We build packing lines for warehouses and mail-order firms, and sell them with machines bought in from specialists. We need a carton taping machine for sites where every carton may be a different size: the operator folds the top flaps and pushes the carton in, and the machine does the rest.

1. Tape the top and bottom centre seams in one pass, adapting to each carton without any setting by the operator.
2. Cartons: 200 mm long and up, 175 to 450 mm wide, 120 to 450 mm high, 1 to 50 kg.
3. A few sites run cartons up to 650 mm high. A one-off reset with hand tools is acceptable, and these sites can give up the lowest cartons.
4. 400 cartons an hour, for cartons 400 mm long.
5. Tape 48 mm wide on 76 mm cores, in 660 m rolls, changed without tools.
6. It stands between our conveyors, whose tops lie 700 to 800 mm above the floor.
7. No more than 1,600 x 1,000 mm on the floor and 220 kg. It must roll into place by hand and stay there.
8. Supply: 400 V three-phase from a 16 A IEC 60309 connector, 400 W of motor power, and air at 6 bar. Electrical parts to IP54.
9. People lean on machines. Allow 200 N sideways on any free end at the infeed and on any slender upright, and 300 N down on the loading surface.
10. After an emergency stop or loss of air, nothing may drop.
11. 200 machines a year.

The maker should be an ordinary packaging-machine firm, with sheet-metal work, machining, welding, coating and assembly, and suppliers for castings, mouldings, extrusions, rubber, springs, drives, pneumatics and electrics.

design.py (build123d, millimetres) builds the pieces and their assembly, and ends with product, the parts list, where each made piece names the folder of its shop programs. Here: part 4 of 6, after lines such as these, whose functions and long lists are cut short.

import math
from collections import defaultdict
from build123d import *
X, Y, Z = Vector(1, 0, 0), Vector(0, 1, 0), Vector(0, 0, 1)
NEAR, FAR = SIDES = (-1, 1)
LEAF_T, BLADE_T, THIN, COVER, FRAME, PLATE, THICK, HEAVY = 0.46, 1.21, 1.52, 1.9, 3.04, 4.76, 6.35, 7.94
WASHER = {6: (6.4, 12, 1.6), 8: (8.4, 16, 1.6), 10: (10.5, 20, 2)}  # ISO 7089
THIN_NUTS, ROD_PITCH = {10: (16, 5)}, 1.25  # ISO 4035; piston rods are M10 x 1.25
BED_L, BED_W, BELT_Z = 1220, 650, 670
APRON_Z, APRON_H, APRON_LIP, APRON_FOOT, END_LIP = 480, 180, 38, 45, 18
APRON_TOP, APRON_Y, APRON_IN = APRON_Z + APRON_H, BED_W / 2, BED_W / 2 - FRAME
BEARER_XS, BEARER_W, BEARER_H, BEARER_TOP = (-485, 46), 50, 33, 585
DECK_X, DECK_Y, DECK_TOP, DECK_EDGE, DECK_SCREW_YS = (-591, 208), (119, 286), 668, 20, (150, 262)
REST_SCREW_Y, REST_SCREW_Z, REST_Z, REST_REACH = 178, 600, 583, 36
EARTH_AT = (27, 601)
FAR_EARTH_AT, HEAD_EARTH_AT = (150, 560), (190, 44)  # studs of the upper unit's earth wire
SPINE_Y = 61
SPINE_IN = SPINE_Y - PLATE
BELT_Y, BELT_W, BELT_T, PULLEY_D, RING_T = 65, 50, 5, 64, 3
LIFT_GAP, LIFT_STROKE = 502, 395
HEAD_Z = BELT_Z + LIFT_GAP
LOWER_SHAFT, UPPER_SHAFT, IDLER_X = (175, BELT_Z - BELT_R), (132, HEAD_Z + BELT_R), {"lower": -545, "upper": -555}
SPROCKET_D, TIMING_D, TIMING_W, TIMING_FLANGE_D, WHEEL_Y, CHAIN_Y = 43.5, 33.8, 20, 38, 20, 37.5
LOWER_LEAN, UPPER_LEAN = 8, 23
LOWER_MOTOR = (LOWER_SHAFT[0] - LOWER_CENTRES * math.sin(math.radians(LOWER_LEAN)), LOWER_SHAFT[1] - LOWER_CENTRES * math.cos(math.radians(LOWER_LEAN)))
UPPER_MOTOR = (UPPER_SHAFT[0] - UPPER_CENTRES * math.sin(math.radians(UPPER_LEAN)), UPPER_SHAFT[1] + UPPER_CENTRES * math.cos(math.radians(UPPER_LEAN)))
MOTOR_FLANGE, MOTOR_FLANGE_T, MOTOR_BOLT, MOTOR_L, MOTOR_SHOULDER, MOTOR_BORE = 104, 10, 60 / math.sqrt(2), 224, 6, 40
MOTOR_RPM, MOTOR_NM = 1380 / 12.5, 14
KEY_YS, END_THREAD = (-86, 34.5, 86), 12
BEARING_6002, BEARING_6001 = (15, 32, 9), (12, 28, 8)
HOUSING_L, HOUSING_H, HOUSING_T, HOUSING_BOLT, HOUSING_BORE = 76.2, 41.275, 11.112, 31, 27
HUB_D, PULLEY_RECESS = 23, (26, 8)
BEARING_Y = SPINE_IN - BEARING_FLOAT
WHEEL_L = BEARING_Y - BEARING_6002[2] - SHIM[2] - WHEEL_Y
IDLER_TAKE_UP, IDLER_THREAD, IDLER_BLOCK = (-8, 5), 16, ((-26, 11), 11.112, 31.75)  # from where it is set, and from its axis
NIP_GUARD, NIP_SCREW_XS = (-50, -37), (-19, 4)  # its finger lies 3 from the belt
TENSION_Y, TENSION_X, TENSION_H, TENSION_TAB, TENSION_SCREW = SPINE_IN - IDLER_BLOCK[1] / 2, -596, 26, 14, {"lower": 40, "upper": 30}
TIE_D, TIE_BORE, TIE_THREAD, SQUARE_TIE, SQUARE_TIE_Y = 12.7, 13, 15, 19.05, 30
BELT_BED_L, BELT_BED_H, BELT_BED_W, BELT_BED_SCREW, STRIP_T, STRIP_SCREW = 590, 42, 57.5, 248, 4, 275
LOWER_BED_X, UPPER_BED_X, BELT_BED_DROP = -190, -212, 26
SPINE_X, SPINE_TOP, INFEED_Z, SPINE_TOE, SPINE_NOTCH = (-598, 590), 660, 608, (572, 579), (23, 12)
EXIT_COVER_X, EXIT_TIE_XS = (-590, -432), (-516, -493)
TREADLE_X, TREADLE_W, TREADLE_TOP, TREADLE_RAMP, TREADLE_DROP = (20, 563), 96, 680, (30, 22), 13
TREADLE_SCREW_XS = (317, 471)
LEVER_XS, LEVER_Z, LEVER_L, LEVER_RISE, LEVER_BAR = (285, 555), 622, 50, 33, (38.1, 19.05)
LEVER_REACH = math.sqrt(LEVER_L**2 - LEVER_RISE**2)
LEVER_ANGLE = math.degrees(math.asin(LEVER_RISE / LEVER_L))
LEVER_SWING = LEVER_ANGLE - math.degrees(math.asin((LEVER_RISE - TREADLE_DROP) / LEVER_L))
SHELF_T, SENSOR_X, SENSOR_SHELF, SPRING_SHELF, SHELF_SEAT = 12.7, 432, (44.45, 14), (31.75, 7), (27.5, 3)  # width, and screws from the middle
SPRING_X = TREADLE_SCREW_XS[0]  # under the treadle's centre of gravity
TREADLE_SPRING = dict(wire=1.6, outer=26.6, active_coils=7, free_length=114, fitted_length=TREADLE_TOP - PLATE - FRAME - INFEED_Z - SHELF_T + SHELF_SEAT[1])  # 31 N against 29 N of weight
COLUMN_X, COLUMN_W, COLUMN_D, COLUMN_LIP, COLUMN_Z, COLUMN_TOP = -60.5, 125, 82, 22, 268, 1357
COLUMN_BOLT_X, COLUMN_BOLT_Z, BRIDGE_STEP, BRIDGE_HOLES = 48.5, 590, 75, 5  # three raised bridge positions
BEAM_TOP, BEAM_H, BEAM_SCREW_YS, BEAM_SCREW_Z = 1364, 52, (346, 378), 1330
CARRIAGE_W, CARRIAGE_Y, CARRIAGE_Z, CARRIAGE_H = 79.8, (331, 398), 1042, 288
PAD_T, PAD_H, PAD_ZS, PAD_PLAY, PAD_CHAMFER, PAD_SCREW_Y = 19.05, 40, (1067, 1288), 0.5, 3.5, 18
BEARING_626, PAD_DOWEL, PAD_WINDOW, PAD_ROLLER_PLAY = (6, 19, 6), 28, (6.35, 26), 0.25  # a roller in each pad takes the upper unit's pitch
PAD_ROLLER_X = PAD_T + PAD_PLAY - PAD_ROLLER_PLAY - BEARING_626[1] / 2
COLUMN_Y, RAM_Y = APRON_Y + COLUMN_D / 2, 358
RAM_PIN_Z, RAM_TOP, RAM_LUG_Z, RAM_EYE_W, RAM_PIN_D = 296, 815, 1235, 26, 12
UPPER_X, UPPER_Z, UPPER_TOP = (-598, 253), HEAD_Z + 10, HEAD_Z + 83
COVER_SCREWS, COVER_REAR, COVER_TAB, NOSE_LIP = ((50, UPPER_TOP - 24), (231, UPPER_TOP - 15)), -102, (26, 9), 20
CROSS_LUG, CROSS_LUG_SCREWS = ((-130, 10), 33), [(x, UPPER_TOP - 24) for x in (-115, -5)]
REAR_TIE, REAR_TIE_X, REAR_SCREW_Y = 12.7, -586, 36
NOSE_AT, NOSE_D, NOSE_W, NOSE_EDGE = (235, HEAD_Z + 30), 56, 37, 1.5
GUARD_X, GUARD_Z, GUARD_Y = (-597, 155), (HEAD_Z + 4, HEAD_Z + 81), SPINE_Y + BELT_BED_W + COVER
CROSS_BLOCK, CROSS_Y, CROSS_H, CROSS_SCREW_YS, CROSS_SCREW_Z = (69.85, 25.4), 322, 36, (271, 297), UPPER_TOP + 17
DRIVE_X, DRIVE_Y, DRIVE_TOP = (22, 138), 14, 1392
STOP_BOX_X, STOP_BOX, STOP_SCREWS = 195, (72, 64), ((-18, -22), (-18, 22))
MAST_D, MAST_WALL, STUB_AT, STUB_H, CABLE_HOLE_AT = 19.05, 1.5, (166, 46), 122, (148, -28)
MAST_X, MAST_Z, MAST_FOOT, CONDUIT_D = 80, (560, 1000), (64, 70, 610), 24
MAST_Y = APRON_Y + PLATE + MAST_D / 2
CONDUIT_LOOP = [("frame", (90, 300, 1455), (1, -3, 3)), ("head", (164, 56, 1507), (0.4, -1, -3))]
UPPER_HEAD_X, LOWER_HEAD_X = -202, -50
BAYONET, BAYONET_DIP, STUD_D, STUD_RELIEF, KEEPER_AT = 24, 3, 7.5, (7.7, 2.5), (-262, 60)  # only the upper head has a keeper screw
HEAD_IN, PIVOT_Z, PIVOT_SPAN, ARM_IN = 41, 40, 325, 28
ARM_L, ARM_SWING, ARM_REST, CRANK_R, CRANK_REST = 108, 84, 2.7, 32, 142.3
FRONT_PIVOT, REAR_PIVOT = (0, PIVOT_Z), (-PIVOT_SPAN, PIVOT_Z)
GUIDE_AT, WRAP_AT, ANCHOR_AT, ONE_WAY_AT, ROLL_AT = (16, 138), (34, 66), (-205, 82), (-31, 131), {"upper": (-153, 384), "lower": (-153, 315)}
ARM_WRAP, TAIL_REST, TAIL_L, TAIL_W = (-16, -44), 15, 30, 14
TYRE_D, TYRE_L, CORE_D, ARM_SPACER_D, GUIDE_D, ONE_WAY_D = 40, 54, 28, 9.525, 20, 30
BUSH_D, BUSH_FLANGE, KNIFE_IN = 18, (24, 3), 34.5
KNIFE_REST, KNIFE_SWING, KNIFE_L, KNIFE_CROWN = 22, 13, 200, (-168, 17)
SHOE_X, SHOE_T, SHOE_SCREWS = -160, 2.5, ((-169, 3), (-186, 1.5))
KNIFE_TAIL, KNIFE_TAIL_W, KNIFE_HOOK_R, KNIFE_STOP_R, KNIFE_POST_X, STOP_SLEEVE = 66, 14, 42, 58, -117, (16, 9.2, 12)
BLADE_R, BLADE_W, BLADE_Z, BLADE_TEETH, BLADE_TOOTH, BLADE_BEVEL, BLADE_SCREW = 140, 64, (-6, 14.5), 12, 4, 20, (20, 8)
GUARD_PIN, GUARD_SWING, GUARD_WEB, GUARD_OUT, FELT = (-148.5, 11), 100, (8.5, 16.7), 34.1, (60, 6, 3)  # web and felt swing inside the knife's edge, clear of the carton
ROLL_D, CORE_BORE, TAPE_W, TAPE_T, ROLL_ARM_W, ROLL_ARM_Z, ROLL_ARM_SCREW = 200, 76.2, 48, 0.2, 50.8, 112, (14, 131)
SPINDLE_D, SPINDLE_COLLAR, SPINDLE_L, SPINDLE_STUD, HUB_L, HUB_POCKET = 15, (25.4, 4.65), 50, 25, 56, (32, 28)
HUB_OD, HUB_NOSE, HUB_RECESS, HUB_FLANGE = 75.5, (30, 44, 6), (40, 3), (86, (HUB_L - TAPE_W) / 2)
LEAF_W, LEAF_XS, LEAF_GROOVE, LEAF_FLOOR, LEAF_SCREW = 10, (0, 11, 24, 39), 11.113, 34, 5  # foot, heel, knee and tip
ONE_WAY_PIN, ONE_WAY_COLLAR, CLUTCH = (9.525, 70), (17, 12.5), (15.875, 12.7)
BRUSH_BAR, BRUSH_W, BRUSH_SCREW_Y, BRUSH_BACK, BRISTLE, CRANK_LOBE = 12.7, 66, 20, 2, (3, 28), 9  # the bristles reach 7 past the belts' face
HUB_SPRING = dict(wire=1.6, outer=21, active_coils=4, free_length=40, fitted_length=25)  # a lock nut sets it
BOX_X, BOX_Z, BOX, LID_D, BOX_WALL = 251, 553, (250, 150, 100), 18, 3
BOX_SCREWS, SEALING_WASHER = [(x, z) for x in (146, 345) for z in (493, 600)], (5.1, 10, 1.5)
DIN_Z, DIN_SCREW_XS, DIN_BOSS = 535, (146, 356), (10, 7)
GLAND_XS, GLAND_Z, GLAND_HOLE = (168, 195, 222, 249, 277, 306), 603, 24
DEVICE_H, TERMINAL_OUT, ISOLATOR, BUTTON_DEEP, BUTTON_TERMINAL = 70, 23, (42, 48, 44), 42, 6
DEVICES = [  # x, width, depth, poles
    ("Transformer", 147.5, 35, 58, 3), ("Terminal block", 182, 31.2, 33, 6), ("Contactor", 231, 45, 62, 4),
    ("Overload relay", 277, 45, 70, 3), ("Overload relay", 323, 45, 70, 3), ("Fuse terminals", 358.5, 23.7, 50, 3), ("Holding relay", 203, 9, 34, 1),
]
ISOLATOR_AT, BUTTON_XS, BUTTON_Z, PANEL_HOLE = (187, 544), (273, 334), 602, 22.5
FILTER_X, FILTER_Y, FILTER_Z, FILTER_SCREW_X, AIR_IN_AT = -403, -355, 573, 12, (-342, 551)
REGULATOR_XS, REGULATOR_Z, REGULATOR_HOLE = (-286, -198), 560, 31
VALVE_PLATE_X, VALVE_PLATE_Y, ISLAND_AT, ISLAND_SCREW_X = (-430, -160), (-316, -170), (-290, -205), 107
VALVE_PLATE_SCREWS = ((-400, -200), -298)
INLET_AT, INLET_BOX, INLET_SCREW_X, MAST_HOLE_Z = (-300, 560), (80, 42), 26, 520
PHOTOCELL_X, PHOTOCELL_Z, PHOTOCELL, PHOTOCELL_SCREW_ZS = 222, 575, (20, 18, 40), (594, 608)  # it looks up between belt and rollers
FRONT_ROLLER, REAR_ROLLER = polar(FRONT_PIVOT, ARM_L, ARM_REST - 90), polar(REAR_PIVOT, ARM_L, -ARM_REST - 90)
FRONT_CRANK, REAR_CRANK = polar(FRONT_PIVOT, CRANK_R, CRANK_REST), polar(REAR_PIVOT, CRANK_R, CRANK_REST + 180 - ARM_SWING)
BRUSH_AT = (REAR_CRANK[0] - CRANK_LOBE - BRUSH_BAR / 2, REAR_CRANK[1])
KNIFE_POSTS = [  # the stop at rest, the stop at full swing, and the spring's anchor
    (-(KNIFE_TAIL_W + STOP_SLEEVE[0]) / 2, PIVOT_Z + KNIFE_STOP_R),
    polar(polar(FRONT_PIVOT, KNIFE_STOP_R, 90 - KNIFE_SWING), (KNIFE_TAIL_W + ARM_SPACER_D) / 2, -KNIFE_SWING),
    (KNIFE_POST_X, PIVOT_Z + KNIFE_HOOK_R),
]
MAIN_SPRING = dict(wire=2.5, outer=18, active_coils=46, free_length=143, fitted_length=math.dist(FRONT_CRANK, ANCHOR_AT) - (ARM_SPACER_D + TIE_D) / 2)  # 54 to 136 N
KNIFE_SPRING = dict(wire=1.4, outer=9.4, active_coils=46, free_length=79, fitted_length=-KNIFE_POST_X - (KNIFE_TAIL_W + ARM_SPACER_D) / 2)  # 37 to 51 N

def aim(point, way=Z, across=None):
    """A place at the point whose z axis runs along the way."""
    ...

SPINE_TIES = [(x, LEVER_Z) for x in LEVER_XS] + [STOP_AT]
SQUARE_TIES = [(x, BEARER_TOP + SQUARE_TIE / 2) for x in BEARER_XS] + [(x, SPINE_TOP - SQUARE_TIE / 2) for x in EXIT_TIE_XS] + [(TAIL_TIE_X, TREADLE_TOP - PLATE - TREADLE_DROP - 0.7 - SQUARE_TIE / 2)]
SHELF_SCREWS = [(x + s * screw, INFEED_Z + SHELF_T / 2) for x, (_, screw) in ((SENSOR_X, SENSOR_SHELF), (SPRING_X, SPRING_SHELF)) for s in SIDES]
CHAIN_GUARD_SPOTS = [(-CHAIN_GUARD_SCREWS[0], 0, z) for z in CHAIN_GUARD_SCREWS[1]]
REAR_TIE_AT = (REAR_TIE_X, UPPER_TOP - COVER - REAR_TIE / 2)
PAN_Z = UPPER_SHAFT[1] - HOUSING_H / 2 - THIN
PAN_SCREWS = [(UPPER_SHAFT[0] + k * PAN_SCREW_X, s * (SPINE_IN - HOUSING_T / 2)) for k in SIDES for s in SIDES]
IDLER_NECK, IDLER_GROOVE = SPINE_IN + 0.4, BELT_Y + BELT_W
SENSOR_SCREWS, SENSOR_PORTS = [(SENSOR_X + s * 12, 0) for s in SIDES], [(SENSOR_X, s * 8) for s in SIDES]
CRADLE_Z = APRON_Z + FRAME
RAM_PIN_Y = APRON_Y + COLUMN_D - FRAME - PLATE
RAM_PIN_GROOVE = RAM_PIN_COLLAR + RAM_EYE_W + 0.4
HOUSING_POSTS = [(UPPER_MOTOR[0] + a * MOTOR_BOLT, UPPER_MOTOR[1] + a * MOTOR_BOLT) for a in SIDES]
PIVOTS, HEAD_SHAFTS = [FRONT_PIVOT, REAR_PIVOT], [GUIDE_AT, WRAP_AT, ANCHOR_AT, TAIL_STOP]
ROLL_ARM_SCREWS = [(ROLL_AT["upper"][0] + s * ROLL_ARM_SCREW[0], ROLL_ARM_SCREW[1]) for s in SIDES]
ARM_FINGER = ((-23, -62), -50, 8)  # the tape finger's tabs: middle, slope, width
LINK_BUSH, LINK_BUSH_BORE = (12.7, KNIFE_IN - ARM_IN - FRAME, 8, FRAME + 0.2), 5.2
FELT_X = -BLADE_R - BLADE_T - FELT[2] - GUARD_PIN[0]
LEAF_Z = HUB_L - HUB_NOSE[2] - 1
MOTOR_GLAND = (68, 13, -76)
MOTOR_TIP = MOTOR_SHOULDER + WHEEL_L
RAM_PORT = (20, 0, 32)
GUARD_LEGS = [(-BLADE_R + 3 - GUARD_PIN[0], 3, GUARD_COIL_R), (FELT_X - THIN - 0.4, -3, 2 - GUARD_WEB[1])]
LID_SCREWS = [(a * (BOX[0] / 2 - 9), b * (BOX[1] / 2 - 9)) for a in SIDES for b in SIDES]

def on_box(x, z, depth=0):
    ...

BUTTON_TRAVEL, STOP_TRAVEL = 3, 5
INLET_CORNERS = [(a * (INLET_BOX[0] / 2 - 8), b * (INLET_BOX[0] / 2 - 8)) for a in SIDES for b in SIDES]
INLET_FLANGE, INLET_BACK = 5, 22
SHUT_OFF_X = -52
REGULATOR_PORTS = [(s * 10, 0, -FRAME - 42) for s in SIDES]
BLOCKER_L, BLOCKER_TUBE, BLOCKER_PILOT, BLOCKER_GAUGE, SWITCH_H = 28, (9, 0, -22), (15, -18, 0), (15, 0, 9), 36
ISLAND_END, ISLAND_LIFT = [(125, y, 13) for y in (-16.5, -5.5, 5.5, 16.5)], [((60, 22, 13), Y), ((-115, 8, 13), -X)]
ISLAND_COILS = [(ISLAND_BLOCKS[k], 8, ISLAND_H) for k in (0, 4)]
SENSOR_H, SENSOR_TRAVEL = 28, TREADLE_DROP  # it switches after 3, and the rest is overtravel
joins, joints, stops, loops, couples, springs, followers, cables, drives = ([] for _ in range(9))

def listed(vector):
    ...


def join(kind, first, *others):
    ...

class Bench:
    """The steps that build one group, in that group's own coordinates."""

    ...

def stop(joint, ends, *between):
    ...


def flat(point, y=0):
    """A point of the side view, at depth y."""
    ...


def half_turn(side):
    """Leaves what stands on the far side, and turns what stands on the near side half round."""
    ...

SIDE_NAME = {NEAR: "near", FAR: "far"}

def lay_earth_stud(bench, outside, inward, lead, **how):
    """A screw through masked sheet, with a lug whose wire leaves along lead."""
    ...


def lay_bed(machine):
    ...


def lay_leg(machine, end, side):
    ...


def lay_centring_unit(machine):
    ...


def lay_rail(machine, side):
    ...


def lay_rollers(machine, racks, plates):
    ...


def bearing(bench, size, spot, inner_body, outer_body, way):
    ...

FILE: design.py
def lay_drive_side(drive, level, piece, top, shaft, bed_x, side):
    """A side plate with its bearing, its idler axle and its belt bed."""
    group, up = drive.aside(f"{SIDE_NAME[side]} side"), 1 if level == "lower" else -1
    plate = group.put(piece, Pos(0, side * (SPINE_Y - PLATE / 2) - PLATE / 2, top), way=Z)
    if (level, side) == ("upper", FAR):
        group.clinch(6, plate, [(UPPER_HEAD_X + KEEPER_AT[0], SPINE_IN, HEAD_Z + KEEPER_AT[1])], -Y)
    inner, _ = bearing(group, 6002, aim(flat(shaft, side * BEARING_Y), -side * Y), f"{level} belts", None, -side * Y)
    group.put("Bearing housing", aim(flat(shaft, side * SPINE_IN), side * Y, side * X), way=-side * Y)
    group.screws("Button screw", 6, 16, [(shaft[0] + s * HOUSING_BOLT, side * SPINE_Y, shaft[1]) for s in SIDES], side * Y)
    idler, (_, thick, high) = (IDLER_X[level], shaft[1]), IDLER_BLOCK  # each belt is tensioned by its own screw, then clamped; drawn as set
    group.stack("Idler axle", [flat(idler)], side * Y, X)
    group.put("Idler block", aim(flat(idler, side * SPINE_IN), side * Z, X), way=-side * Y)
    group.screws("Sunk screw", 8, 25, [flat(idler, side * (SPINE_IN - thick))], -side * Y)
    if level == "lower":
        group.put("Nip guard", aim(flat(idler, side * SPINE_IN) + Z * (high + FRAME) / 2, side * Z, X), way=Z)
        group.screws("Button screw", 4, 8, [flat(idler, side * TENSION_Y) + Vector(x, 0, high / 2 + FRAME) for x in NIP_SCREW_XS], Z)
    web, middle = shaft[1] + up * (PULLEY_D / 2 - STRIP_T), side * (BELT_Y + BELT_W / 2)
    slideway, line = group.aside("belt bed"), web - up * BELT_BED_DROP
    channel = slideway.put("Belt bed", aim((bed_x, side * SPINE_Y, web), up * Z, side * up * X), way=up * Z)
    if level == "upper":
        slideway.clinch(6, channel, [(bed_x + s * BELT_BED_SCREW, side * (SPINE_Y + BELT_BED_W - FRAME), line) for s in SIDES], -side * Y)
    slideway.put("Wear strip", aim((bed_x, middle, web), up * Z, X), way=up * Z)
    slideway.screws("Sunk screw", 4, 12, [(bed_x + s * STRIP_SCREW, middle, web + up * (STRIP_T - 0.3)) for s in SIDES], up * Z)
    slideway.nuts(4, [(bed_x + s * STRIP_SCREW, middle, web - up * FRAME) for s in SIDES], -up * Z)
    group.take(slideway, way=side * Y)
    xs = [bed_x + k * BELT_BED_SCREW for k in (-1, 0, 1)]
    group.screws("Button screw", 6, 16, [(x, side * SPINE_IN, line) for x in xs], -side * Y)
    group.nuts(6, [(x, side * (SPINE_Y + FRAME), line) for x in xs], side * Y, X, path=[side * Y * 12, -up * Z * 60])
    return group, plate, inner


def lay_belt_drive(drive, level, pieces, top, shaft, bed_x, wheel_piece, between_plates):
    """Two side plates with drive shaft, idlers and belts; between_plates adds what else the plates hold."""
    turning, plates = f"{level} belts", {}
    far, plates[FAR], far_ring = lay_drive_side(drive, level, pieces[FAR], top, shaft, bed_x, FAR)
    drive.take(far, way=Y)
    axis = drive.aside("shaft", turning, aim(flat(shaft), Y, X))
    spindle = axis.put("Drive shaft", Pos(), way=X)
    axis.put("Key", Pos(0, 0, KEY_YS[1]), way=X)
    driven = axis.put(wheel_piece, Pos(0, 0, WHEEL_Y), way=Z)
    axis.put("Shim ring", Pos(0, 0, WHEEL_Y + WHEEL_L), way=Z)
    drive.take(axis, way=-Y)
    screws = between_plates(drive)
    near, plates[NEAR], near_ring = lay_drive_side(drive, level, pieces[NEAR], top, shaft, bed_x, NEAR)
    drive.take(near, way=-Y)
    join("press", spindle, far_ring, near_ring)
    drive.joint(turning, "hinge", flat(shaft), (1 if level == "upper" else -1) * Y)
    for side in SIDES:
        for size, spots in screws.items():
            drive.screws(*size, [flat(spot, side * SPINE_Y) for spot in spots], side * Y)
    drive.put("Tension bar", Pos(TENSION_X, 0, shaft[1]), way=-X)
    if level == "upper":
        drive.put("Rear cover", Pos(0, 0, UPPER_TOP), way=-X)
        drive.screws("Button screw", 5, 10, [(REAR_TIE_X, s * REAR_SCREW_Y, UPPER_TOP) for s in SIDES], Z)
    drive.screws("Cap screw", 6, TENSION_SCREW[level], [(TENSION_X - COVER * (level == "upper"), s * TENSION_Y, shaft[1]) for s in SIDES], -X, washer=True)
    for side in SIDES:
        out, name = side * Y, f"{level} {SIDE_NAME[side]} idler"
        drive.stack("Shim ring", [flat(shaft, side * BEARING_Y)], out, body=turning, travel=70)
        drive.put("Key", aim(flat(shaft, side * KEY_YS[2]), Y, X), body=turning, way=X, travel=10)
        core = drive.stack("Drive pulley", [flat(shaft, side * BELT_Y)], out, X, body=turning, travel=70)
        ring = drive.stack("Friction ring", [flat(shaft, side * BELT_Y)], out, body=turning, travel=70)
        join("glue", core, ring)
        seat = BELT_Y + BELT_W - PULLEY_RECESS[1]
        drive.stack("End washer", [flat(shaft, side * seat)], out, body=turning)
        drive.screws("Button screw", 6, 12, [flat(shaft, side * (seat + FRAME))], out, body=turning)
        idler = drive.aside(name, name, aim((IDLER_X[level], side * BELT_Y, shaft[1]), out))
        rim = idler.put("Idler", Pos(), way=Z)
        for z, way in ((0, -Z), (BELT_W - BEARING_6001[2], Z)):
            join("press", rim, bearing(idler, 6001, Pos(0, 0, z), drive.body, name, way)[1])
        drive.take(idler, way=out, travel=70)
        drive.put("E-clip", aim((IDLER_X[level], side * IDLER_GROOVE, shaft[1]), out, X), way=-X, travel=45)
        belt = drive.put(f"{level.title()} belt", Pos(flat(shaft, side * (BELT_Y + BELT_W / 2) - BELT_W / 2)), in_place="wound")  # drawn through open, and closed by the pin of its lacing
        drive.joint(name, "hinge", (IDLER_X[level], side * (BELT_Y + BELT_W / 2), shaft[1]), (1 if level == "upper" else -1) * Y)
        couples.append({"follows": name, "drive": turning, "between": [rim, ring], "belt": belt})
    return plates, driven


def lay_gearmotor(drive, level, spot, wheel_piece, driven, band_piece, band_spot, fasten):
    name = f"{level} motor"
    motor = Bench("", drive.body, spot)
    corners, loose = [Vector(a * MOTOR_BOLT, b * MOTOR_BOLT, 0) for a in SIDES for b in SIDES], Bench(name, drive.body, spot)
    case, _, _, shaft = loose.unit(("Gearmotor", Pos()), ("Fan cowl", Pos()), ("Motor gland", Pos(MOTOR_GLAND)), ("Gearmotor shaft", Pos(), name), way=Z)
    length = 30 if level == "lower" else 25
    for corner in corners:
        if level == "lower" or corner.X * corner.Y < 0:
            loose.screws("Hexagon bolt", 8, length, [corner - Z * MOTOR_FLANGE_T], -Z, path=[-Z * (length + 2), Y * corner.Y])
    motor.take(loose, way=-Z, travel=60)
    fasten(motor, corners)
    motor.put("Key", Pos(0, 0, MOTOR_SHOULDER + KEY_YS[1] - WHEEL_Y), body=name, way=X, travel=10)
    driver = motor.put(wheel_piece, Pos(0, 0, MOTOR_SHOULDER), body=name, way=Z, travel=30)
    motor.stack("End washer", [(0, 0, MOTOR_TIP)], Z, body=name, travel=10)
    motor.screws("Button screw", 6, 12, [(0, 0, MOTOR_TIP + FRAME)], Z, body=name)
    motor.joint(name, "hinge", (0, 0, 0), Z)
    drive.steps += motor.steps
    couples.append({"follows": f"{level} belts", "drive": name, "between": [driven, driver], "belt": drive.put(band_piece, band_spot, in_place="wound")})  # the chain is closed by its link, and the toothed belt goes in with the shaft
    drives.append({"joint": name, "by": [case, shaft], "rated": MOTOR_NM, "peak": 2 * MOTOR_NM, "speed": round(6 * MOTOR_RPM)})
    return motor


def lay_treadle(drive):
    """What the lower side plates hold between them."""
    drive.put("Square tie", *[Pos(flat(spot)) for spot in SQUARE_TIES], way=-Y)
    group = drive.aside("treadle")
    carrier = group.put("Treadle carrier", Pos(0, 0, TREADLE_TOP - PLATE), body="treadle", way=Z)
    join("weld", carrier, *group.stack("Carrier boss", [(x, 0, TREADLE_TOP - PLATE - FRAME) for x in TREADLE_SCREW_XS], -Z, body="treadle"))
    levers = ["treadle lever", "second treadle lever"]
    for x, name in zip(LEVER_XS, levers):
        tip = (x - LEVER_REACH, LEVER_Z + LEVER_RISE)
        lever = group.put("Treadle lever", Pos(x, 0, LEVER_Z) * Rot(0, LEVER_ANGLE, 0), body=name, way=-Z)
        join("press", lever, group.put("Dowel 8x50", aim(flat(tip, -25), Y), body=name, way=-Y))
        group.joint(name, "hinge", (x, 0, LEVER_Z), -Y, range=[0, round(LEVER_SWING, 2)])
    group.joint("treadle", "hinge", (LEVER_XS[0] - LEVER_REACH, 0, LEVER_Z + LEVER_RISE), Y, on=levers[0])
    group.loop("treadle", levers[1], (LEVER_XS[1] - LEVER_REACH, 0, LEVER_Z + LEVER_RISE), Y)
    shelf = drive.aside("valve shelf", base=Pos(0, 0, INFEED_Z))
    shelf.put("Valve shelf", Pos(SENSOR_X, 0, SHELF_T / 2), way=Z)
    valve, plunger = shelf.unit(("Sensor valve", Pos(SENSOR_X, 0, SHELF_T)), ("Sensor plunger", Pos(SENSOR_X, 0, SHELF_T), "sensor"), way=Z)
    shelf.screws("Cap screw", 4, 20, [(x, y, 0) for x, y in SENSOR_SCREWS], -Z)
    shelf.joint("sensor", "slide", (SENSOR_X, 0, SHELF_T + SENSOR_H), Z, range=[-SENSOR_TRAVEL, 0])
    stop("sensor", [-SENSOR_TRAVEL, 0], valve, plunger)
    followers.append({"joint": "sensor", "between": [plunger, carrier], "toward": 1})
    drive.take(shelf, way=-Y)
    drive.put("Spring shelf", Pos(SPRING_X, 0, INFEED_Z + SHELF_T / 2), way=-Y)
    seat = Vector(SPRING_X, 0, INFEED_Z + SHELF_T - SHELF_SEAT[1])
    drive.spring(drive.stack("Treadle spring", [seat], Z), "frame", seat, "treadle", seat + Z * TREADLE_SPRING["fitted_length"])
    drive.take(group, way=Z)
    for side in SIDES:
        drive.put("Lever sleeve", *[aim((x, side * (SPINE_IN - 0.1), LEVER_Z), -side * Y) for x in LEVER_XS], way=-Z, travel=60)
    ties = drive.put("Round tie", *[aim(flat(spot, -SPINE_IN), Y) for spot in SPINE_TIES], way=-Y)
    stop(levers[0], [0, round(LEVER_SWING, 2)], carrier, ties[-1])
    drive.put("Treadle", Pos(0, 0, TREADLE_TOP), body="treadle", way=Z)
    drive.screws("Sunk screw", 6, 16, [(x, 0, TREADLE_TOP) for x in TREADLE_SCREW_XS], Z, body="treadle")
    return {("Button screw", 6, 16): SPINE_TIES, ("Button screw", 6, 12): SHELF_SCREWS, ("Sunk screw", 6, 12): SQUARE_TIES}


def lay_lower_drive(machine):
    drive = machine.aside("lower drive")
    plates, driven = lay_belt_drive(drive, "lower", {NEAR: "Near spine plate", FAR: "Far spine plate"}, SPINE_TOP, LOWER_SHAFT, LOWER_BED_X, "Sprocket", lay_treadle)

    def fasten(motor, corners):
        motor.stack("Washer M8", [corner + Z * PLATE for corner in corners], Z)  # they bridge the slots; the motor's weight draws the chain out and the nuts clamp it there
        motor.nuts(8, [corner + Z * (PLATE + WASHER[8][2]) for corner in corners], Z, X)

    motor = lay_gearmotor(drive, "lower", aim(flat(LOWER_MOTOR, SPINE_Y), -Y, X), "Sprocket", driven, "Chain", Pos(flat(LOWER_SHAFT)) * Rot(0, LOWER_LEAN - 90, 0), fasten)
    guard = Bench("", "frame", Pos(flat(LOWER_MOTOR, SPINE_IN)) * Rot(0, LOWER_LEAN, 0))
    guard.put("Chain guard", Pos(), path=[-Y * 18, -Z * 240])
    guard.screws("Button screw", 4, 6, [Vector(spot) - Y * THIN for spot in CHAIN_GUARD_SPOTS], -Y)
    drive.steps += guard.steps
    drive.put("Photocell", Pos(PHOTOCELL_X, SPINE_Y, PHOTOCELL_Z), way=Y)
    drive.screws("Cap screw", 4, 25, [(PHOTOCELL_X, SPINE_Y + PHOTOCELL[1], z) for z in PHOTOCELL_SCREW_ZS], Y)
    drive.put("Exit cover", Pos(0, 0, SPINE_TOP), way=Z)
    drive.screws("Button screw", 8, 16, [(x, s * SQUARE_TIE_Y, SPINE_TOP + FRAME) for x in EXIT_TIE_XS for s in SIDES], Z)
    machine.take(drive, path=[-Y * 7, Z * 400])
    machine.screws("Cap screw", 8, 20, [(x, s * SQUARE_TIE_Y, BEARER_TOP - FRAME) for x in BEARER_XS for s in SIDES], -Z)
    return plates, motor


def lay_end_aprons(machine):
    machine.put("Exit apron", Pos(-BED_L / 2, 0, APRON_Z) * Rot(0, 0, 180), way=-X)
    end = machine.aside("infeed end")
    end.put("Infeed apron", Pos(BED_L / 2, 0, APRON_Z), way=X)
    end.put("Spine rest", Pos(BED_L / 2 - FRAME, 0, REST_Z), way=-X)
    end.screws("Button screw", 5, 16, [(BED_L / 2, s * REST_SCREW_Y, REST_SCREW_Z) for s in SIDES], X)
    end.nuts(5, [(BED_L / 2 - 2 * FRAME, s * REST_SCREW_Y, REST_SCREW_Z) for s in SIDES], -X)
    machine.take(end, way=X)

def lay_column(machine, side):
    column = machine.aside(f"{SIDE_NAME[side]} column", base=Pos(COLUMN_X, 0, 0) * half_turn(side))
    join("weld", column.put("Column", Pos(0, APRON_Y, COLUMN_Z), way=Z), *column.put("Clamp plate", *[Pos(s * COLUMN_BOLT_X, APRON_Y + FRAME, COLUMN_BOLT_Z) for s in SIDES], way=-Z, travel=400))
    column.stack("Pin plate", [(0, RAM_PIN_Y + PLATE, RAM_PIN_Z)], -Y, X, travel=100)
    column.stack("Cylinder pin", [(0, RAM_PIN_Y, RAM_PIN_Z)], -Y, travel=100)
    column.screws("Button screw", 8, 20, [(0, APRON_Y + COLUMN_D, RAM_PIN_Z)], Y, washer=True)
    eye = Pos(0, RAM_Y, RAM_PIN_Z)
    barrel, rod = column.unit(("Lift cylinder", eye), ("Lift piston rod", eye, "head"), way=-Y)
    column.put("E-clip", aim((0, RAM_PIN_Y - RAM_PIN_GROOVE, RAM_PIN_Z), -Y, Z), way=-Z, travel=50)
    valve = column.aside("blocking valve", base=eye * Pos(RAM_PORT))
    valve.put("Blocking valve", Pos(), way=X)
    valve.stack("Pressure switch" if side == NEAR else "Port plug", [BLOCKER_GAUGE], Z, X)
    column.take(valve, path=[X * 6.5, -Z * 150])
    column.stack("Rod nut", [(0, RAM_Y, RAM_LUG_Z - THIN_NUTS[10][1])], Z, body="head", travel=150)
    carriage = column.aside("carriage", "head")
    channel = carriage.put("Carriage", Pos(0, CARRIAGE_Y[0], CARRIAGE_Z), way=Z)
    join("weld", channel, carriage.put("Carriage block", Pos(0, CARRIAGE_Y[0], CROSS_SCREW_Z), way=-Y), carriage.put("Ram lug", Pos(0, COLUMN_Y, RAM_LUG_Z), way=Y))
    for s in SIDES:
        for k, z in enumerate(PAD_ZS):
            name = f"{SIDE_NAME[side]} carriage roller {2 * k + (s > 0) + 1}"
            pad = carriage.aside(name, base=Pos(s * CARRIAGE_W / 2, COLUMN_Y, z) * half_turn(s))
            block = pad.put("Slide pad", Pos(), way=Z)
            bearing(pad, 626, aim((PAD_ROLLER_X, -BEARING_626[2] / 2, 0), Y), "head", name, X)
            join("press", block, pad.put("Dowel 6x28", aim((PAD_ROLLER_X, -PAD_DOWEL / 2, 0), Y), way=-Y, travel=60))
            pad.joint(name, "hinge", (PAD_ROLLER_X, 0, 0), Y)
            carriage.take(pad, way=s * X)
        spots = [(COLUMN_Y + k * PAD_SCREW_Y, z) for z in PAD_ZS for k in SIDES]
        carriage.screws("Sunk screw", 6, 30, [(s * (CARRIAGE_W / 2 + PAD_T - 1), *spot) for spot in spots], s * X)
        carriage.nuts(6, [(s * (CARRIAGE_W / 2 - FRAME), *spot) for spot in spots], -s * X, Z)
    column.take(carriage, way=Z, travel=350)
    column.stack("Rod nut", [(0, RAM_Y, RAM_LUG_Z + THICK)], Z, body="head", travel=150)
    machine.take(column, way=side * Y, travel=200)
    machine.screws("Cap screw", 8, 16, [(COLUMN_X + s * COLUMN_BOLT_X, side * APRON_IN, COLUMN_BOLT_Z - k * BRIDGE_STEP) for s in SIDES for k in range(2)], -side * Y, path=[-side * Y * 70, -Z * 180])
    stop("lift", [-LIFT_STROKE, 0], barrel, rod)
    return barrel, rod


def lay_nose(drive):
    """What the upper side plates hold between them."""
    drive.put("Round tie", aim(flat(NOSE_AT, -SPINE_IN), Y), way=-Y)
    drive.put("Rear tie", Pos(flat(REAR_TIE_AT)), way=-Y)
    for k in (1, 0, -1):
        name, y = f"nose roller {k + 2}", k * (NOSE_W + 0.3)
        drive.put("Nose roller", aim(flat(NOSE_AT, y - NOSE_W / 2), Y), body=name, way=-Y)
        drive.joint(name, "hinge", flat(NOSE_AT, y), Y)
    top = drive.aside("nose cover", base=Pos(0, 0, UPPER_TOP))
    cover = top.put("Nose cover", Pos(), way=Z)
    stub = top.put("Short mast", Pos(*STUB_AT, 0), way=Z)
    member = top.put("Cross member", Pos(COLUMN_X, 0, 0), way=Z)
    join("weld", cover, stub, member, top.put("Drive housing", Pos(), way=Z))
    for side in SIDES:
        join("weld", member, top.put("Cross floor", Pos(COLUMN_X, 0, 0) * half_turn(side), way=-Z))
        join("weld", cover, top.put("Cross lug", Pos(0, side * (SPINE_IN - THICK / 2) - THICK / 2, 0), way=-Z))
        top.clinch(6, cover, [(x, side * (SPINE_IN - FRAME), z - UPPER_TOP) for x, z in COVER_SCREWS], -side * Y)
    join("snap", cover, top.stack("Small grommet", [(*CABLE_HOLE_AT, 0)], Z))
    join("press", stub, top.stack("Mast bush", [(*STUB_AT, -FRAME)], -Z))
    lay_earth_stud(top, Vector(*HEAD_EARTH_AT, 0), -Z, -Y)
    join("press", stub, top.stack("Conduit end", [(*STUB_AT, STUB_H - 40)], Z, travel=50))
    drive.take(top, way=Z)
    return {("Button screw", 6, 16): [NOSE_AT], ("Button screw", 6, 12): [REAR_TIE_AT, *COVER_SCREWS], ("Button screw", 8, 12): CROSS_LUG_SCREWS}


def lay_emergency_stop(drive):
    box = Bench("", drive.body, Pos(STOP_BOX_X, 0, UPPER_TOP))
    _, lid, mushroom = box.unit(("Stop box base", Pos()), ("Stop box lid", Pos()), ("Stop mushroom", Pos(), "emergency stop"), path=[-Y * 4, Z * 150])
    box.screws("Button screw", 4, 12, [(x, y, -FRAME) for x, y in STOP_SCREWS], -Z, path=[-Z * 90])
    box.joint("emergency stop", "slide", (0, 0, STOP_BOX[1]), -Z, range=[0, STOP_TRAVEL], holds_by=[lid, mushroom])
    stop("emergency stop", [0, STOP_TRAVEL], lid, mushroom)
    drive.steps += box.steps


def lay_upper_unit(machine):
    drive = machine.aside("upper unit", "head")
    _, driven = lay_belt_drive(drive, "upper", {NEAR: "Upper plate", FAR: "Upper plate"}, UPPER_TOP, UPPER_SHAFT, UPPER_BED_X, "Timing pulley", lay_nose)

    def fasten(motor, corners):
        posts = [corner for corner in corners if corner.X * corner.Y < 0]
        motor.stack("Housing post", [corner + Z * FRAME for corner in posts], Z, X)
        for corner in (corner for corner in corners if corner not in posts):  # low heads beside the toothed belt
            motor.screws("Button screw", 8, 25, [corner + Z * FRAME], Z)
            motor.nuts(8, [corner - Z * MOTOR_FLANGE_T], -Z, path=[-Z * 14, X * corner.X])

    motor = lay_gearmotor(drive, "upper", aim(flat(UPPER_MOTOR, DRIVE_Y), Y, X), "Timing pulley", driven, "Toothed belt", Pos(flat(UPPER_SHAFT)) * Rot(0, 90 - UPPER_LEAN, 0), fasten)
    lay_emergency_stop(drive)
    drive.put("Nose pan", Pos(0, 0, PAN_Z), way=-Z)
    drive.screws("Button screw", 4, 8, [(x, y, PAN_Z) for x, y in PAN_SCREWS], -Z)
    drive.put("Housing lid", Pos(0, 0, UPPER_TOP), way=Y)
    drive.screws("Button screw", 6, 10, [flat(spot, SPINE_Y) for spot in HOUSING_POSTS], Y)
    for side in SIDES:
        drive.put(f"{SIDE_NAME[side].title()} guard", Pos(0, 0, UPPER_TOP), way=side * Y, travel=300)
        drive.screws("Button screw", 6, 12, [(UPPER_BED_X + s * BELT_BED_SCREW, side * GUARD_Y, HEAD_Z + BELT_T + STRIP_T + BELT_BED_DROP) for s in SIDES], side * Y, washer=True)
    machine.take(drive, way=Z, travel=250)
    for end in SIDES:
        machine.screws("Button screw", 8, 20, [(COLUMN_X + end * (CROSS_BLOCK[0] / 2 + FRAME), s * y, CROSS_SCREW_Z) for s in SIDES for y in CROSS_SCREW_YS], end * X, washer=True, body="head")
    beam = machine.aside("top beam", base=Pos(COLUMN_X, 0, 0))
    strips = [Pos(s * (COLUMN_W / 2 - FRAME - 0.2 - HEAVY / 2) - HEAVY / 2, side * sum(BEAM_SCREW_YS) / 2, BEAM_SCREW_Z) for s in SIDES for side in SIDES]
    join("weld", beam.put("Top beam", Pos(0, 0, BEAM_TOP), way=Z), *beam.put("Nut strip", *strips, way=-Z))
    machine.take(beam, way=Z)
    for end in SIDES:
        machine.screws("Button screw", 8, 16, [(COLUMN_X + end * (COLUMN_W / 2 + FRAME), s * y, BEAM_SCREW_Z) for s in SIDES for y in BEAM_SCREW_YS], end * X, washer=True)
    return motor


def lay_tape_arm(head, level, front):
    name, pivot = f"{level} {'front' if front else 'rear'} arm", FRONT_PIVOT if front else REAR_PIVOT
    roller, crank, turning = FRONT_ROLLER if front else REAR_ROLLER, FRONT_CRANK if front else REAR_CRANK, f"{name} roller"
    piece, wrap, outer = "Front cheek" if front else "Rear cheek", [(ARM_WRAP[0], ARM_WRAP[1] + PIVOT_Z)] * front, ARM_IN + FRAME
    arm = head.aside(name, name)
    arm.joint(name, "hinge", flat(pivot), Y if front else -Y, on=head.body, range=[0, ARM_SWING])
    cheeks = [arm.put(f"Far {piece.lower()}", Pos(flat(pivot, ARM_IN)), way=Y)]
    arm.put("Arm spacer", *[aim(flat(spot, -ARM_IN), Y) for spot in (crank, *wrap)], way=-Y)
    arm.put("Roller pin", aim(flat(roller, -ARM_IN), Y), way=-Y)
    core = arm.put("Roller core", aim(flat(roller, 0.3 - ARM_IN), Y), body=turning, way=-Y)
    join("press", core, arm.put("Roller tyre", aim(flat(roller, -TYRE_L / 2), Y), body=turning, way=-Y))
    if front:
        arm.put("Knurled roller", aim(flat(wrap[0], 0.3 - ARM_IN), Y), body=f"{level} knurled roller", way=-Y)
        arm.joint(f"{level} knurled roller", "hinge", flat(wrap[0]), Y)
        arm.put("Tape finger", Pos(flat(pivot) + flat(ARM_FINGER[0])) * Rot(0, -ARM_FINGER[1], 0), way=-Y)
    cheeks.append(arm.put(piece, Pos(flat(pivot, -outer)), way=-Y))
    for side, cheek in zip((FAR, NEAR), cheeks):
        arm.screws("Sunk screw", 4, 12, [flat(roller, side * outer)], side * Y)
        for spot in wrap + [crank] * (side == NEAR):
            arm.screws("Button screw", 5, 12, [flat(spot, side * outer)], side * Y)
        join("press", cheek, arm.stack("Pivot bush", [flat(pivot, side * outer)], side * Y))
    arm.stack("Link bush", [flat(crank, outer)], Y)
    arm.joint(turning, "hinge", flat(roller), Y)
    return arm, cheeks[0]


def lay_knife(head, level):
    name, guard = f"{level} knife", f"{level} blade guard"
    knife = head.aside(name, name, Pos(flat(FRONT_PIVOT)) * Rot(0, -KNIFE_REST, 0))
    bar = knife.put("Blade bar", Pos(-BLADE_R, 0, 0), way=Z)
    cheeks = [knife.put(f"{SIDE_NAME[s].title()} knife cheek", Pos(0, s * (KNIFE_IN + FRAME / 2) - FRAME / 2, 0), way=s * Y) for s in SIDES]
    join("weld", bar, *cheeks)  # TIG
    for side, cheek in zip(SIDES, cheeks):
        join("press", cheek, knife.stack("Pivot bush", [(0, side * (KNIFE_IN + FRAME), 0)], side * Y))
        knife.put(f"{SIDE_NAME[side].title()} knife shoe", Pos(0, side * (KNIFE_IN + FRAME + SHOE_T / 2) - SHOE_T / 2, 0), way=side * Y)
        knife.screws("Sunk screw", 4, 5, [flat(spot, side * (KNIFE_IN + FRAME + SHOE_T)) for spot in SHOE_SCREWS], side * Y)
    blade = knife.put("Blade", aim((-BLADE_R - BLADE_T, 0, 0), X, Z), way=-Z)
    knife.screws("Button screw", 4, 6, [(-BLADE_R - BLADE_T, s * BLADE_SCREW[0], BLADE_SCREW[1]) for s in SIDES], -X)
    flap = knife.aside("guard", guard, Pos(flat(GUARD_PIN)))
    shield = flap.put("Blade guard", Pos(), way=Z)
    felt = flap.put("Oil felt", Pos(FELT_X, 0, FELT[1] + 1 - GUARD_WEB[1]), way=X)
    join("glue", shield, felt)
    knife.take(flap, way=-X, travel=80)
    coil = knife.put("Guard spring", Pos(flat(GUARD_PIN)), way=Z)
    knife.spring(coil, name, flat(GUARD_PIN) + Vector(GUARD_LEGS[0]), guard, flat(GUARD_PIN) + Vector(GUARD_LEGS[1]))
    join("press", knife.put("Dowel 6x80", aim(flat(GUARD_PIN, -40), Y), way=-Y), *cheeks)
    knife.joint(name, "hinge", (0, 0, 0), Y, on=head.body, range=[0, KNIFE_SWING])
    knife.joint(guard, "hinge", flat(GUARD_PIN), Y, range=[0, GUARD_SWING], holds_by="load")
    stop(guard, [0], felt, blade)
    return knife, cheeks[0]


def lay_tape_head(machine, level, body, spot):
    head, outer = Bench(f"{level} tape head", body, spot), HEAD_IN + FRAME
    front, rear, link, roll = (f"{level} {name}" for name in ("front arm", "rear arm", "arm link", "tape roll"))
    head.put("Far head plate", Pos(0, HEAD_IN, 0), way=Y)
    shafts = head.put("Head shaft", *[aim(flat(spot, -HEAD_IN), Y) for spot in HEAD_SHAFTS], way=-Y)
    studs = head.put("Pivot shaft", *[aim(flat(spot), Y) for spot in PIVOTS], way=-Y)
    brush_bar = head.put("Brush bar", Pos(flat(BRUSH_AT)), way=-Y)

    def fasten(side):
        head.screws("Button screw", 6, 16, [flat(spot, side * outer) for spot in HEAD_SHAFTS], side * Y)
        head.screws("Button screw", 6, 12, [flat(BRUSH_AT, side * outer)], side * Y)
        head.stack("Washer M10", [flat(spot, side * outer) for spot in PIVOTS], side * Y)
        head.stack("Thin nut M10", [flat(spot, side * (outer + WASHER[10][2])) for spot in PIVOTS], side * Y, X)

    def collar(side):
        head.put("Pivot collar", aim(flat(REAR_PIVOT, side * (HEAD_IN - 0.1)), -side * Y), way=-Y, travel=110)

    fasten(FAR)
    collar(FAR)
    linkage = head.aside("linkage")
    knife, knife_cheek = lay_knife(head, level)
    linkage.take(knife, way=Z)
    arm, _ = lay_tape_arm(head, level, True)
    linkage.take(arm, way=X)
    arm, rear_cheek = lay_tape_arm(head, level, False)
    linkage.take(arm, way=-X)
    slope = math.degrees(math.atan2(FRONT_CRANK[1] - REAR_CRANK[1], FRONT_CRANK[0] - REAR_CRANK[0]))
    linkage.put("Arm link", Pos(flat(FRONT_CRANK, KNIFE_IN + 0.1)) * Rot(0, -slope, 0), body=link, way=Y)
    for crank, name in ((FRONT_CRANK, front), (REAR_CRANK, rear)):
        linkage.screws("Button screw", 5, 20, [flat(crank, KNIFE_IN + LINK_BUSH[3])], Y, body=name)
    head.joint(link, "hinge", flat(FRONT_CRANK, KNIFE_IN), Y, on=front)
    head.loop(link, rear, flat(REAR_CRANK, KNIFE_IN), Y)
    head.take(linkage, way=-Y)
    collar(NEAR)
    stop(rear, [0], rear_cheek, brush_bar)
    stop(rear, [ARM_SWING], rear_cheek, shafts[-1])

    pull = (flat(ANCHOR_AT) - flat(FRONT_CRANK)).normalized()
    start = flat(FRONT_CRANK) + pull * ARM_SPACER_D / 2
    head.spring(head.put("Main spring", aim(start, pull), way=Y.cross(pull)), front, start, body, start + pull * MAIN_SPRING["fitted_length"])
    start = Vector(-KNIFE_TAIL_W / 2, -KNIFE_IN - FRAME / 2, PIVOT_Z + KNIFE_HOOK_R)
    head.spring(head.put("Knife spring", aim(start, -X), way=-Y), knife.body, start, body, start - X * KNIFE_SPRING["fitted_length"])

    guide, one_way = f"{level} guide roller", f"{level} one-way roller"
    head.put("Guide roller", aim(flat(GUIDE_AT, 0.3 - HEAD_IN), Y), body=guide, way=-Y)
    head.stack("One-way pin", [flat(ONE_WAY_AT, HEAD_IN)], -Y)
    head.screws("Button screw", 6, 16, [flat(ONE_WAY_AT, outer)], Y)
    head.stack("One-way collar", [flat(ONE_WAY_AT, HEAD_IN)], -Y, travel=80)
    roller = head.aside("one-way roller", one_way, aim(flat(ONE_WAY_AT, ARM_IN), -Y))
    rim = roller.put("One-way roller", Pos(), way=Z)
    join("press", rim, roller.put("One-way clutch", Pos(), way=-Z), roller.put("Roller bush", Pos(0, 0, 2 * ARM_IN - CLUTCH[1]), way=Z))
    head.take(roller, way=-Y)
    head.screws("Button screw", 6, 12, [flat(ONE_WAY_AT, HEAD_IN - ONE_WAY_PIN[1])], -Y, washer=True)
    head.joint(guide, "hinge", flat(GUIDE_AT), Y)
    head.joint(one_way, "hinge", flat(ONE_WAY_AT), Y)  # its clutch lets it turn with the tape only

    head.put(f"{level.title()} roll arm", Pos(flat(ROLL_AT[level], HEAD_IN - THICK)), way=Z)
    head.screws("Button screw", 6, 10, [flat(spot, outer) for spot in ROLL_ARM_SCREWS], Y)
    head.stack("Roll spindle", [flat(ROLL_AT[level], HEAD_IN - THICK)], -Y)
    head.screws("Button screw", 8, 16, [flat(ROLL_AT[level], HEAD_IN)], Y)
    floor = HUB_POCKET[1] - HUB_L / 2
    cap = floor - 2 - HUB_SPRING["fitted_length"]
    head.stack("Brake felt", [flat(ROLL_AT[level], HUB_L / 2 + 2)], -Y, travel=80)
    drum = head.aside("hub", roll, aim(flat(ROLL_AT[level], HUB_L / 2), -Y, X))
    hub = drum.put("Roll hub", Pos(), way=Z)
    leaves = [drum.stack("Hub leaf", [(s * LEAF_FLOOR, 0, LEAF_Z)], s * X, -Z) for s in SIDES]
    for s in SIDES:
        drum.screws("Button screw", 4, 10, [(s * (LEAF_FLOOR + LEAF_T), 0, LEAF_Z - LEAF_SCREW)], s * X)
    head.take(drum, way=-Y, travel=80)
    felt = head.stack("Brake felt", [flat(ROLL_AT[level], floor)], -Y, travel=50)
    head.stack("Hub spring", [flat(ROLL_AT[level], floor - 2)], -Y, travel=50)
    head.stack("Brake cap", [flat(ROLL_AT[level], cap)], -Y)
    head.nuts(8, [flat(ROLL_AT[level], cap - FRAME)], -Y)
    head.joint(roll, "hinge", flat(ROLL_AT[level]), Y, holds_by=[felt, hub])

    lid = head.aside("near plate")
    lid.put("Near head plate", Pos(0, -outer, 0), way=-Y)
    posts = lid.stack("Spring post", [flat(spot, -HEAD_IN) for spot in KNIFE_POSTS], Y)
    lid.screws("Button screw", 5, 10, [flat(spot, -outer) for spot in KNIFE_POSTS], -Y)
    buffer = lid.stack("Stop sleeve", [flat(KNIFE_POSTS[0], -HEAD_IN)], Y)
    join("press", posts[0], buffer)
    head.take(lid, way=-Y)
    fasten(NEAR)
    stop(knife.body, [0], knife_cheek, buffer)
    stop(knife.body, [KNIFE_SWING], knife_cheek, posts[1])
    top = BRUSH_AT[1] + BRUSH_BAR / 2
    head.put("Brush", Pos(BRUSH_AT[0], 0, top), way=-X)
    head.screws("Button screw", 4, 10, [(BRUSH_AT[0], s * BRUSH_SCREW_Y, top + BRUSH_BACK) for s in SIDES], Z)

    fitted, lift_out = Bench("", body, spot), [Z * BAYONET_DIP, X * BAYONET]
    if level == "upper":
        machine.take(head, path=[*lift_out, Z * 250])
        fitted.screws("Cap screw", 6, 20, [flat(KEEPER_AT, SPINE_Y)], Y, path=[Y * 90])
    else:  # it lifts out by hand under the raised upper unit, once its roll has been taken off from below
        machine.take(head, path=[*lift_out, Z * (ROLL_AT[level][1] + HUB_FLANGE[0] / 2 + 1), -Y * 150, -X * 800])
        for stud in studs:
            join("rests", stud, "Near spine plate-1", "Far spine plate-1")
    reel = fitted.put("Tape roll", aim(flat(ROLL_AT[level], TAPE_W / 2), -Y), body=roll, path=[-Y * 80] if level == "upper" else [-Y * 80, -X * 60, -Y * 450])
    for leaf in leaves:
        join("clamp", leaf, reel)
    fitted.put(f"{level.title()} tape run", Pos(), in_place="threaded")
    fitted.put("Tape end", Pos(), body=front, in_place="threaded")
    machine.steps += fitted.steps


def lay_controls(machine):
    box = machine.aside("control box", base=aim((BOX_X, -APRON_Y, BOX_Z), -Y, X))
    box.put("Control box", Pos(), way=Z)
    box.stack("Cable gland", [on_box(x, GLAND_Z) for x in GLAND_XS], -Z, X)
    box.stack("Gland nut", [on_box(x, GLAND_Z, BOX_WALL) for x in GLAND_XS], Z, Y)
    machine.take(box, way=-Y)
    inside = Bench("", "frame", box.base)
    inside.stack("Sealing washer", [on_box(*spot, BOX_WALL) for spot in BOX_SCREWS], Z)
    inside.screws("Button screw", 5, 10, [on_box(*spot, BOX_WALL + SEALING_WASHER[2]) for spot in BOX_SCREWS], Z)
    seat = BOX_WALL + DIN_BOSS[1]
    rail = inside.put("DIN rail", Pos(on_box(BOX_X, DIN_Z, seat)), way=Z)
    inside.screws("Button screw", 4, 8, [on_box(x, DIN_Z, seat + 1) for x in DIN_SCREW_XS], Z)
    for piece, x, *_ in DEVICES:
        join("snap", rail, inside.put(piece, Pos(on_box(x, DIN_Z, seat + 7.5)), way=Z))
    machine.steps += inside.steps
    lid = box.aside("lid", base=Pos(0, 0, BOX[2]))
    lid.put("Control lid", Pos(0, 0, -LID_D), way=Z)
    at = Pos(on_box(*ISOLATOR_AT))
    plate, knob = lid.unit(("Isolator plate", at), ("Isolator knob", at, "isolator"), way=Z)
    lid.put("Isolator", at * Pos(0, 0, -BOX_WALL), way=-Z)
    lid.joint("isolator", "hinge", at.position, -Z, range=[0, 90], holds_by=[plate, knob])
    for x, name in zip(BUTTON_XS, ("Start", "Stop")):
        at, body = Pos(on_box(x, BUTTON_Z)), f"{name.lower()} button"
        button, cap = lid.unit((f"{name} button", at), (f"{name} cap", at, body), way=Z)
        lid.stack("Button nut", [on_box(x, BUTTON_Z, -BOX_WALL)], -Z, X, travel=60)
        lid.joint(body, "slide", at.position, -Z, range=[0, BUTTON_TRAVEL], holds_by="hand")
        stop(body, [0, BUTTON_TRAVEL], button, cap)
    machine.take(lid, way=-Y)
    machine.screws("Button screw", 4, 25, [(BOX_X + x, 3 - APRON_Y - BOX[2], BOX_Z + z) for x, z in LID_SCREWS], -Y)

    inlet = machine.aside("mains inlet", base=aim(flat(INLET_AT, APRON_Y), Y, -X))
    inlet.put("Inlet box", Pos(), way=Z)
    inlet.stack("Cable gland", [(0, 0, 0)], -Z, X)
    inlet.stack("Gland nut", [(0, 0, BOX_WALL)], Z, Y)
    machine.take(inlet, way=Y)
    inside = Bench("", "frame", inlet.base)
    inside.stack("Sealing washer", [(s * INLET_SCREW_X, 0, BOX_WALL) for s in SIDES], Z, travel=60)
    inside.screws("Button screw", 5, 16, [(s * INLET_SCREW_X, 0, BOX_WALL + SEALING_WASHER[2]) for s in SIDES], Z, path=[Z * 60])
    inside.nuts(5, [(s * INLET_SCREW_X, 0, -FRAME) for s in SIDES], -Z, Y, path=[-Z * 60, -Y * 200])
    inside.stack("Mains inlet", [(0, 0, INLET_BOX[1])], Z, X)
    inside.screws("Button screw", 4, 16, [(x, y, INLET_BOX[1] + INLET_FLANGE) for x, y in INLET_CORNERS], Z)
    machine.steps += inside.steps
    join("snap", "Far apron-1", machine.stack("Grommet", [(MAST_X, APRON_Y, MAST_HOLE_Z)], Y))
    mast = machine.aside("mast")
    foot = mast.put("Mast foot", Pos(MAST_X, APRON_Y, MAST_FOOT[2]), way=Y)
    tube = mast.put("Mast", Pos(MAST_X, MAST_Y, MAST_Z[0]), way=Y)
    join("weld", foot, tube)
    join("press", tube, mast.stack("Conduit end", [(MAST_X, MAST_Y, MAST_Z[1] - 40)], Z, travel=50))
    join("press", tube, mast.stack("Mast bush", [(MAST_X, MAST_Y, MAST_Z[0])], -Z))
    machine.take(mast, way=Y)
    xs = [MAST_X + s * (MAST_FOOT[0] / 2 - 10) for s in SIDES]
    machine.screws("Button screw", 6, 16, [(x, APRON_Y + PLATE, MAST_FOOT[2]) for x in xs], Y)
    machine.nuts(6, [(x, APRON_IN, MAST_FOOT[2]) for x in xs], -Y, X, path=[-Y * 20, -X * 95, -Y * 40, -Z * 200])
    lay_earth_stud(machine, flat(EARTH_AT, -APRON_Y), Y, X, path=[Y * 18, -X * 70, Y * 45, -Z * 200])
    lay_earth_stud(machine, flat(FAR_EARTH_AT, APRON_Y), -Y, -Z, path=[-Y * 20, X * 100, -Y * 40, -Z * 200])


def lay_air(machine):
    at = Pos(FILTER_X, FILTER_Y, FILTER_Z)
    parts = [("Filter body", at), ("Filter knob", at), ("Filter bowl", at), ("Filter element", at), ("Gauge case", at * aim((0, -26, 0), -Y, X)), ("Gauge dial", at * aim((0, -47, 0), -Y, X))]
    parts += [("Shut-off knob", at * Pos(SHUT_OFF_X, 0, 27)), ("Silencer", at * Pos(SHUT_OFF_X, 0, -18)), ("Outlet elbow", at * Pos(28, 0, 0)), ("Inlet elbow", at * Pos(SHUT_OFF_X - 28, 0, 0))]
    join("snap", "Near apron-1", machine.stack("Grommet", [flat(AIR_IN_AT, -APRON_Y)], -Y))
    machine.unit(*parts, way=-Y)
    machine.screws("Button screw", 5, 12, [(FILTER_X + s * FILTER_SCREW_X, -APRON_IN, FILTER_Z) for s in SIDES], Y, path=[Y * 70, -Z * 180])
    for x, name, piece in zip(REGULATOR_XS, ("lift", "rail"), ("Balance regulator", "Regulator")):
        regulator = machine.aside(f"{name} regulator", base=aim((x, -APRON_Y, REGULATOR_Z), -Y, X))
        regulator.put(piece, Pos(), way=Z)
        regulator.stack("Push-in fitting", REGULATOR_PORTS, -Z, X)
        machine.take(regulator, path=[Y * 110, -Z * 180])
    machine.stack("Panel nut", [(x, -APRON_Y, REGULATOR_Z) for x in REGULATOR_XS], -Y, travel=50)
    valves = machine.aside("valves", base=Pos(0, 0, CRADLE_Z))
    valves.put("Valve plate", Pos(), way=Z)
    at = Pos(*ISLAND_AT, FRAME)
    valves.unit(("Valve island", at), *[("Valve coil", at * Pos(coil)) for coil in ISLAND_COILS], way=Z)
    for port, way in ISLAND_LIFT:
        valves.stack("Throttle", [(at * Pos(port)).position], way, Z)
    valves.screws("Cap screw", 5, 40, [(ISLAND_AT[0] + s * ISLAND_SCREW_X, ISLAND_AT[1], 0) for s in SIDES], -Z)
    valves.nuts(5, [(ISLAND_AT[0] + s * ISLAND_SCREW_X, ISLAND_AT[1], FRAME + 26) for s in SIDES], Z, Y)
    machine.take(valves, path=[Y * 42, -Z * 150])
    machine.screws("Button screw", 6, 16, [(x, VALVE_PLATE_SCREWS[1], APRON_Z) for x in VALVE_PLATE_SCREWS[0]], -Z)
    for x, end in zip(VALVE_PLATE_SCREWS[0], SIDES):
        machine.nuts(6, [(x, VALVE_PLATE_SCREWS[1], CRADLE_Z + FRAME)], Z, path=[Z * 12, end * X * 60, Y * 40, -Z * 150])


def lay_machine():
    machine = Bench("sealer", "frame")
    racks = lay_bed(machine)
    lay_centring_unit(machine)
    lower_plates, lower_motor = lay_lower_drive(machine)
    lay_end_aprons(machine)
    for end in SIDES:
        for side in SIDES:
            lay_leg(machine, end, side)
    lay_rollers(machine, racks, lower_plates)
    for side in SIDES:
        barrel, rod = lay_column(machine, side)
    machine.joint("lift", "slide", (COLUMN_X, RAM_Y, RAM_TOP), Z, moves="head", range=[-LIFT_STROKE, 0])
    drives.append({"joint": "lift", "by": [barrel, rod], "rated": 800, "peak": 960, "speed": 250})
    for side in SIDES:
        lay_rail(machine, side)
    upper_motor = lay_upper_unit(machine)
    lay_air(machine)
    lay_controls(machine)
    for side in SIDES:
        machine.put(f"{SIDE_NAME[side].title()} deck", Pos(0, 0, DECK_TOP), path=[Z * 30, -side * Y * 45, -X * 900])
        machine.screws("Sunk screw", 4, 8, [(x, side * y, DECK_TOP) for x in BEARER_XS for y in DECK_SCREW_YS], Z)
    lay_tape_head(machine, "upper", "head", Pos(UPPER_HEAD_X, 0, HEAD_Z))
    lay_tape_head(machine, "lower", "frame", Pos(LOWER_HEAD_X, 0, BELT_Z) * Rot(180, 0, 0))
    lay_cables(lower_motor, upper_motor)
    return machine.steps

#
# 400 V three-phase, 1.4 A: inlet -> mains cable 4G1.0 -> isolator -> three 4 A fuses -> contactor -> one overload relay a motor.
#   Upper gearmotor, 0.65 A: first relay -> orange cable 4G0.75, through mast and conduit.
#   Lower gearmotor, 0.65 A: second relay -> orange cable 4G0.75, under the bed.
#   Earth: inlet -> isolator's earth pole -> terminals -> stud on the near apron, and by the fourth core to each motor.
#   The upper unit slides on plastic pads, so it has an earth wire of its own: stud on the far apron -> conduit -> stud on the nose cover.
# 24 V, 0.7 A: fuses -> transformer with its own fuse -> overload relays' trip contacts -> stop button -> start button or holding contact
#   -> emergency stop (cable 2 x 0.75, through the conduit) -> holding relay's coil -> earthed 0 V.
#   Either stop drops the relay: the belts halt and the air is dumped, so that the rails go limp and the blocking valves hold the upper unit
#   where it is, as they do when the supply is shut off. Only the start button brings it back, and the air then builds up slowly.
# Air, 6 bar: service unit -> valve island -> a regulator each for lift and rails -> throttles -> cylinders.
#   The treadle presses the sensor valve, which pilots the rail valve.
#   Then the belts pause and the first timer lowers the head; they start again when it has landed and the cylinders' pressure falls below 1.8 bar.
#.
#   Up: full pressure, metered in by the throttles on the island. Down: by its weight, metered out by the blocking valves on the cylinders
#   into the balance regulator, which relieves at 1.5 bar and leaves about 160 N on the carton.

ORANGE, GREY_PVC, EARTH, AIR_LINE = "#f07818 rubber", "grey rubber", "#9ac42c rubber", "#2a7fd0 plastic"
GLAND_IN, TERMINAL_Y, LANE_Z = -APRON_Y + 25, -APRON_Y - BOX_WALL - DIN_BOSS[1] - 7.5 - TERMINAL_OUT, MAST_HOLE_Z - 0.5
ISOLATOR_Y = -APRON_Y - BOX[2] + BOX_WALL + ISOLATOR[2] / 2
TERMINAL_TOP, TERMINAL_LOW = DIN_Z + DEVICE_H / 2, DIN_Z - DEVICE_H / 2


def run(d, *corners, body="frame"):
    """Straight runs from corner to corner, joined by bends of a little over three diameters."""
    corners = [Vector(corner) for corner in corners]
    ways = [(b - a).normalized() for a, b in zip(corners, corners[1:])]
    marks = [(corners[0], ways[0])]
    for corner, before, after in zip(corners[1:], ways, ways[1:]):
        setback = 3.1 * d * math.tan(math.radians(before.get_angle(after)) / 2)
        marks += [(corner - before * setback, before), (corner + after * setback, after)]
    marks.append((corners[-1], ways[-1]))
    return [[body, listed(point), listed(way)] for k, (point, way) in enumerate(marks) if k == 0 or (point - marks[k - 1][0]).length > 2]


def cable(d, finish, *runs):
    cables.append({"d": d, "finish": finish, "through": [mark for marks in runs for mark in marks]})


def wire(d, finish, *corners):
    cable(d, finish, run(d, *corners))


def from_box(x, reach):
    """From the terminal under a gland, out through the apron."""
    return (x, TERMINAL_Y, TERMINAL_TOP), (x, TERMINAL_Y, GLAND_Z), (x, GLAND_IN + reach, GLAND_Z)


def conduit(dx, dy):
    """The loop from the mast to the upper unit, for a core that lies dx and dy off its middle at the mast."""
    return [
        ["frame", [MAST_X + dx, MAST_Y + dy, MAST_Z[1] + 2], [0, 0, 1]],
        *[[body, [x + dx, y + dy * (1 if body == "frame" else -1), z], listed(Vector(way).normalized())] for body, (x, y, z), way in CONDUIT_LOOP],
        ["head", [STUB_AT[0] + dx, STUB_AT[1] - dy, UPPER_TOP + STUB_H + 2], [0, 0, -1]],
    ]


def up_the_mast(dx, dy):
    return (MAST_X + dx, MAST_Y + dy, LANE_Z - dy), (MAST_X + dx, MAST_Y + dy, MAST_Z[1] - 60)
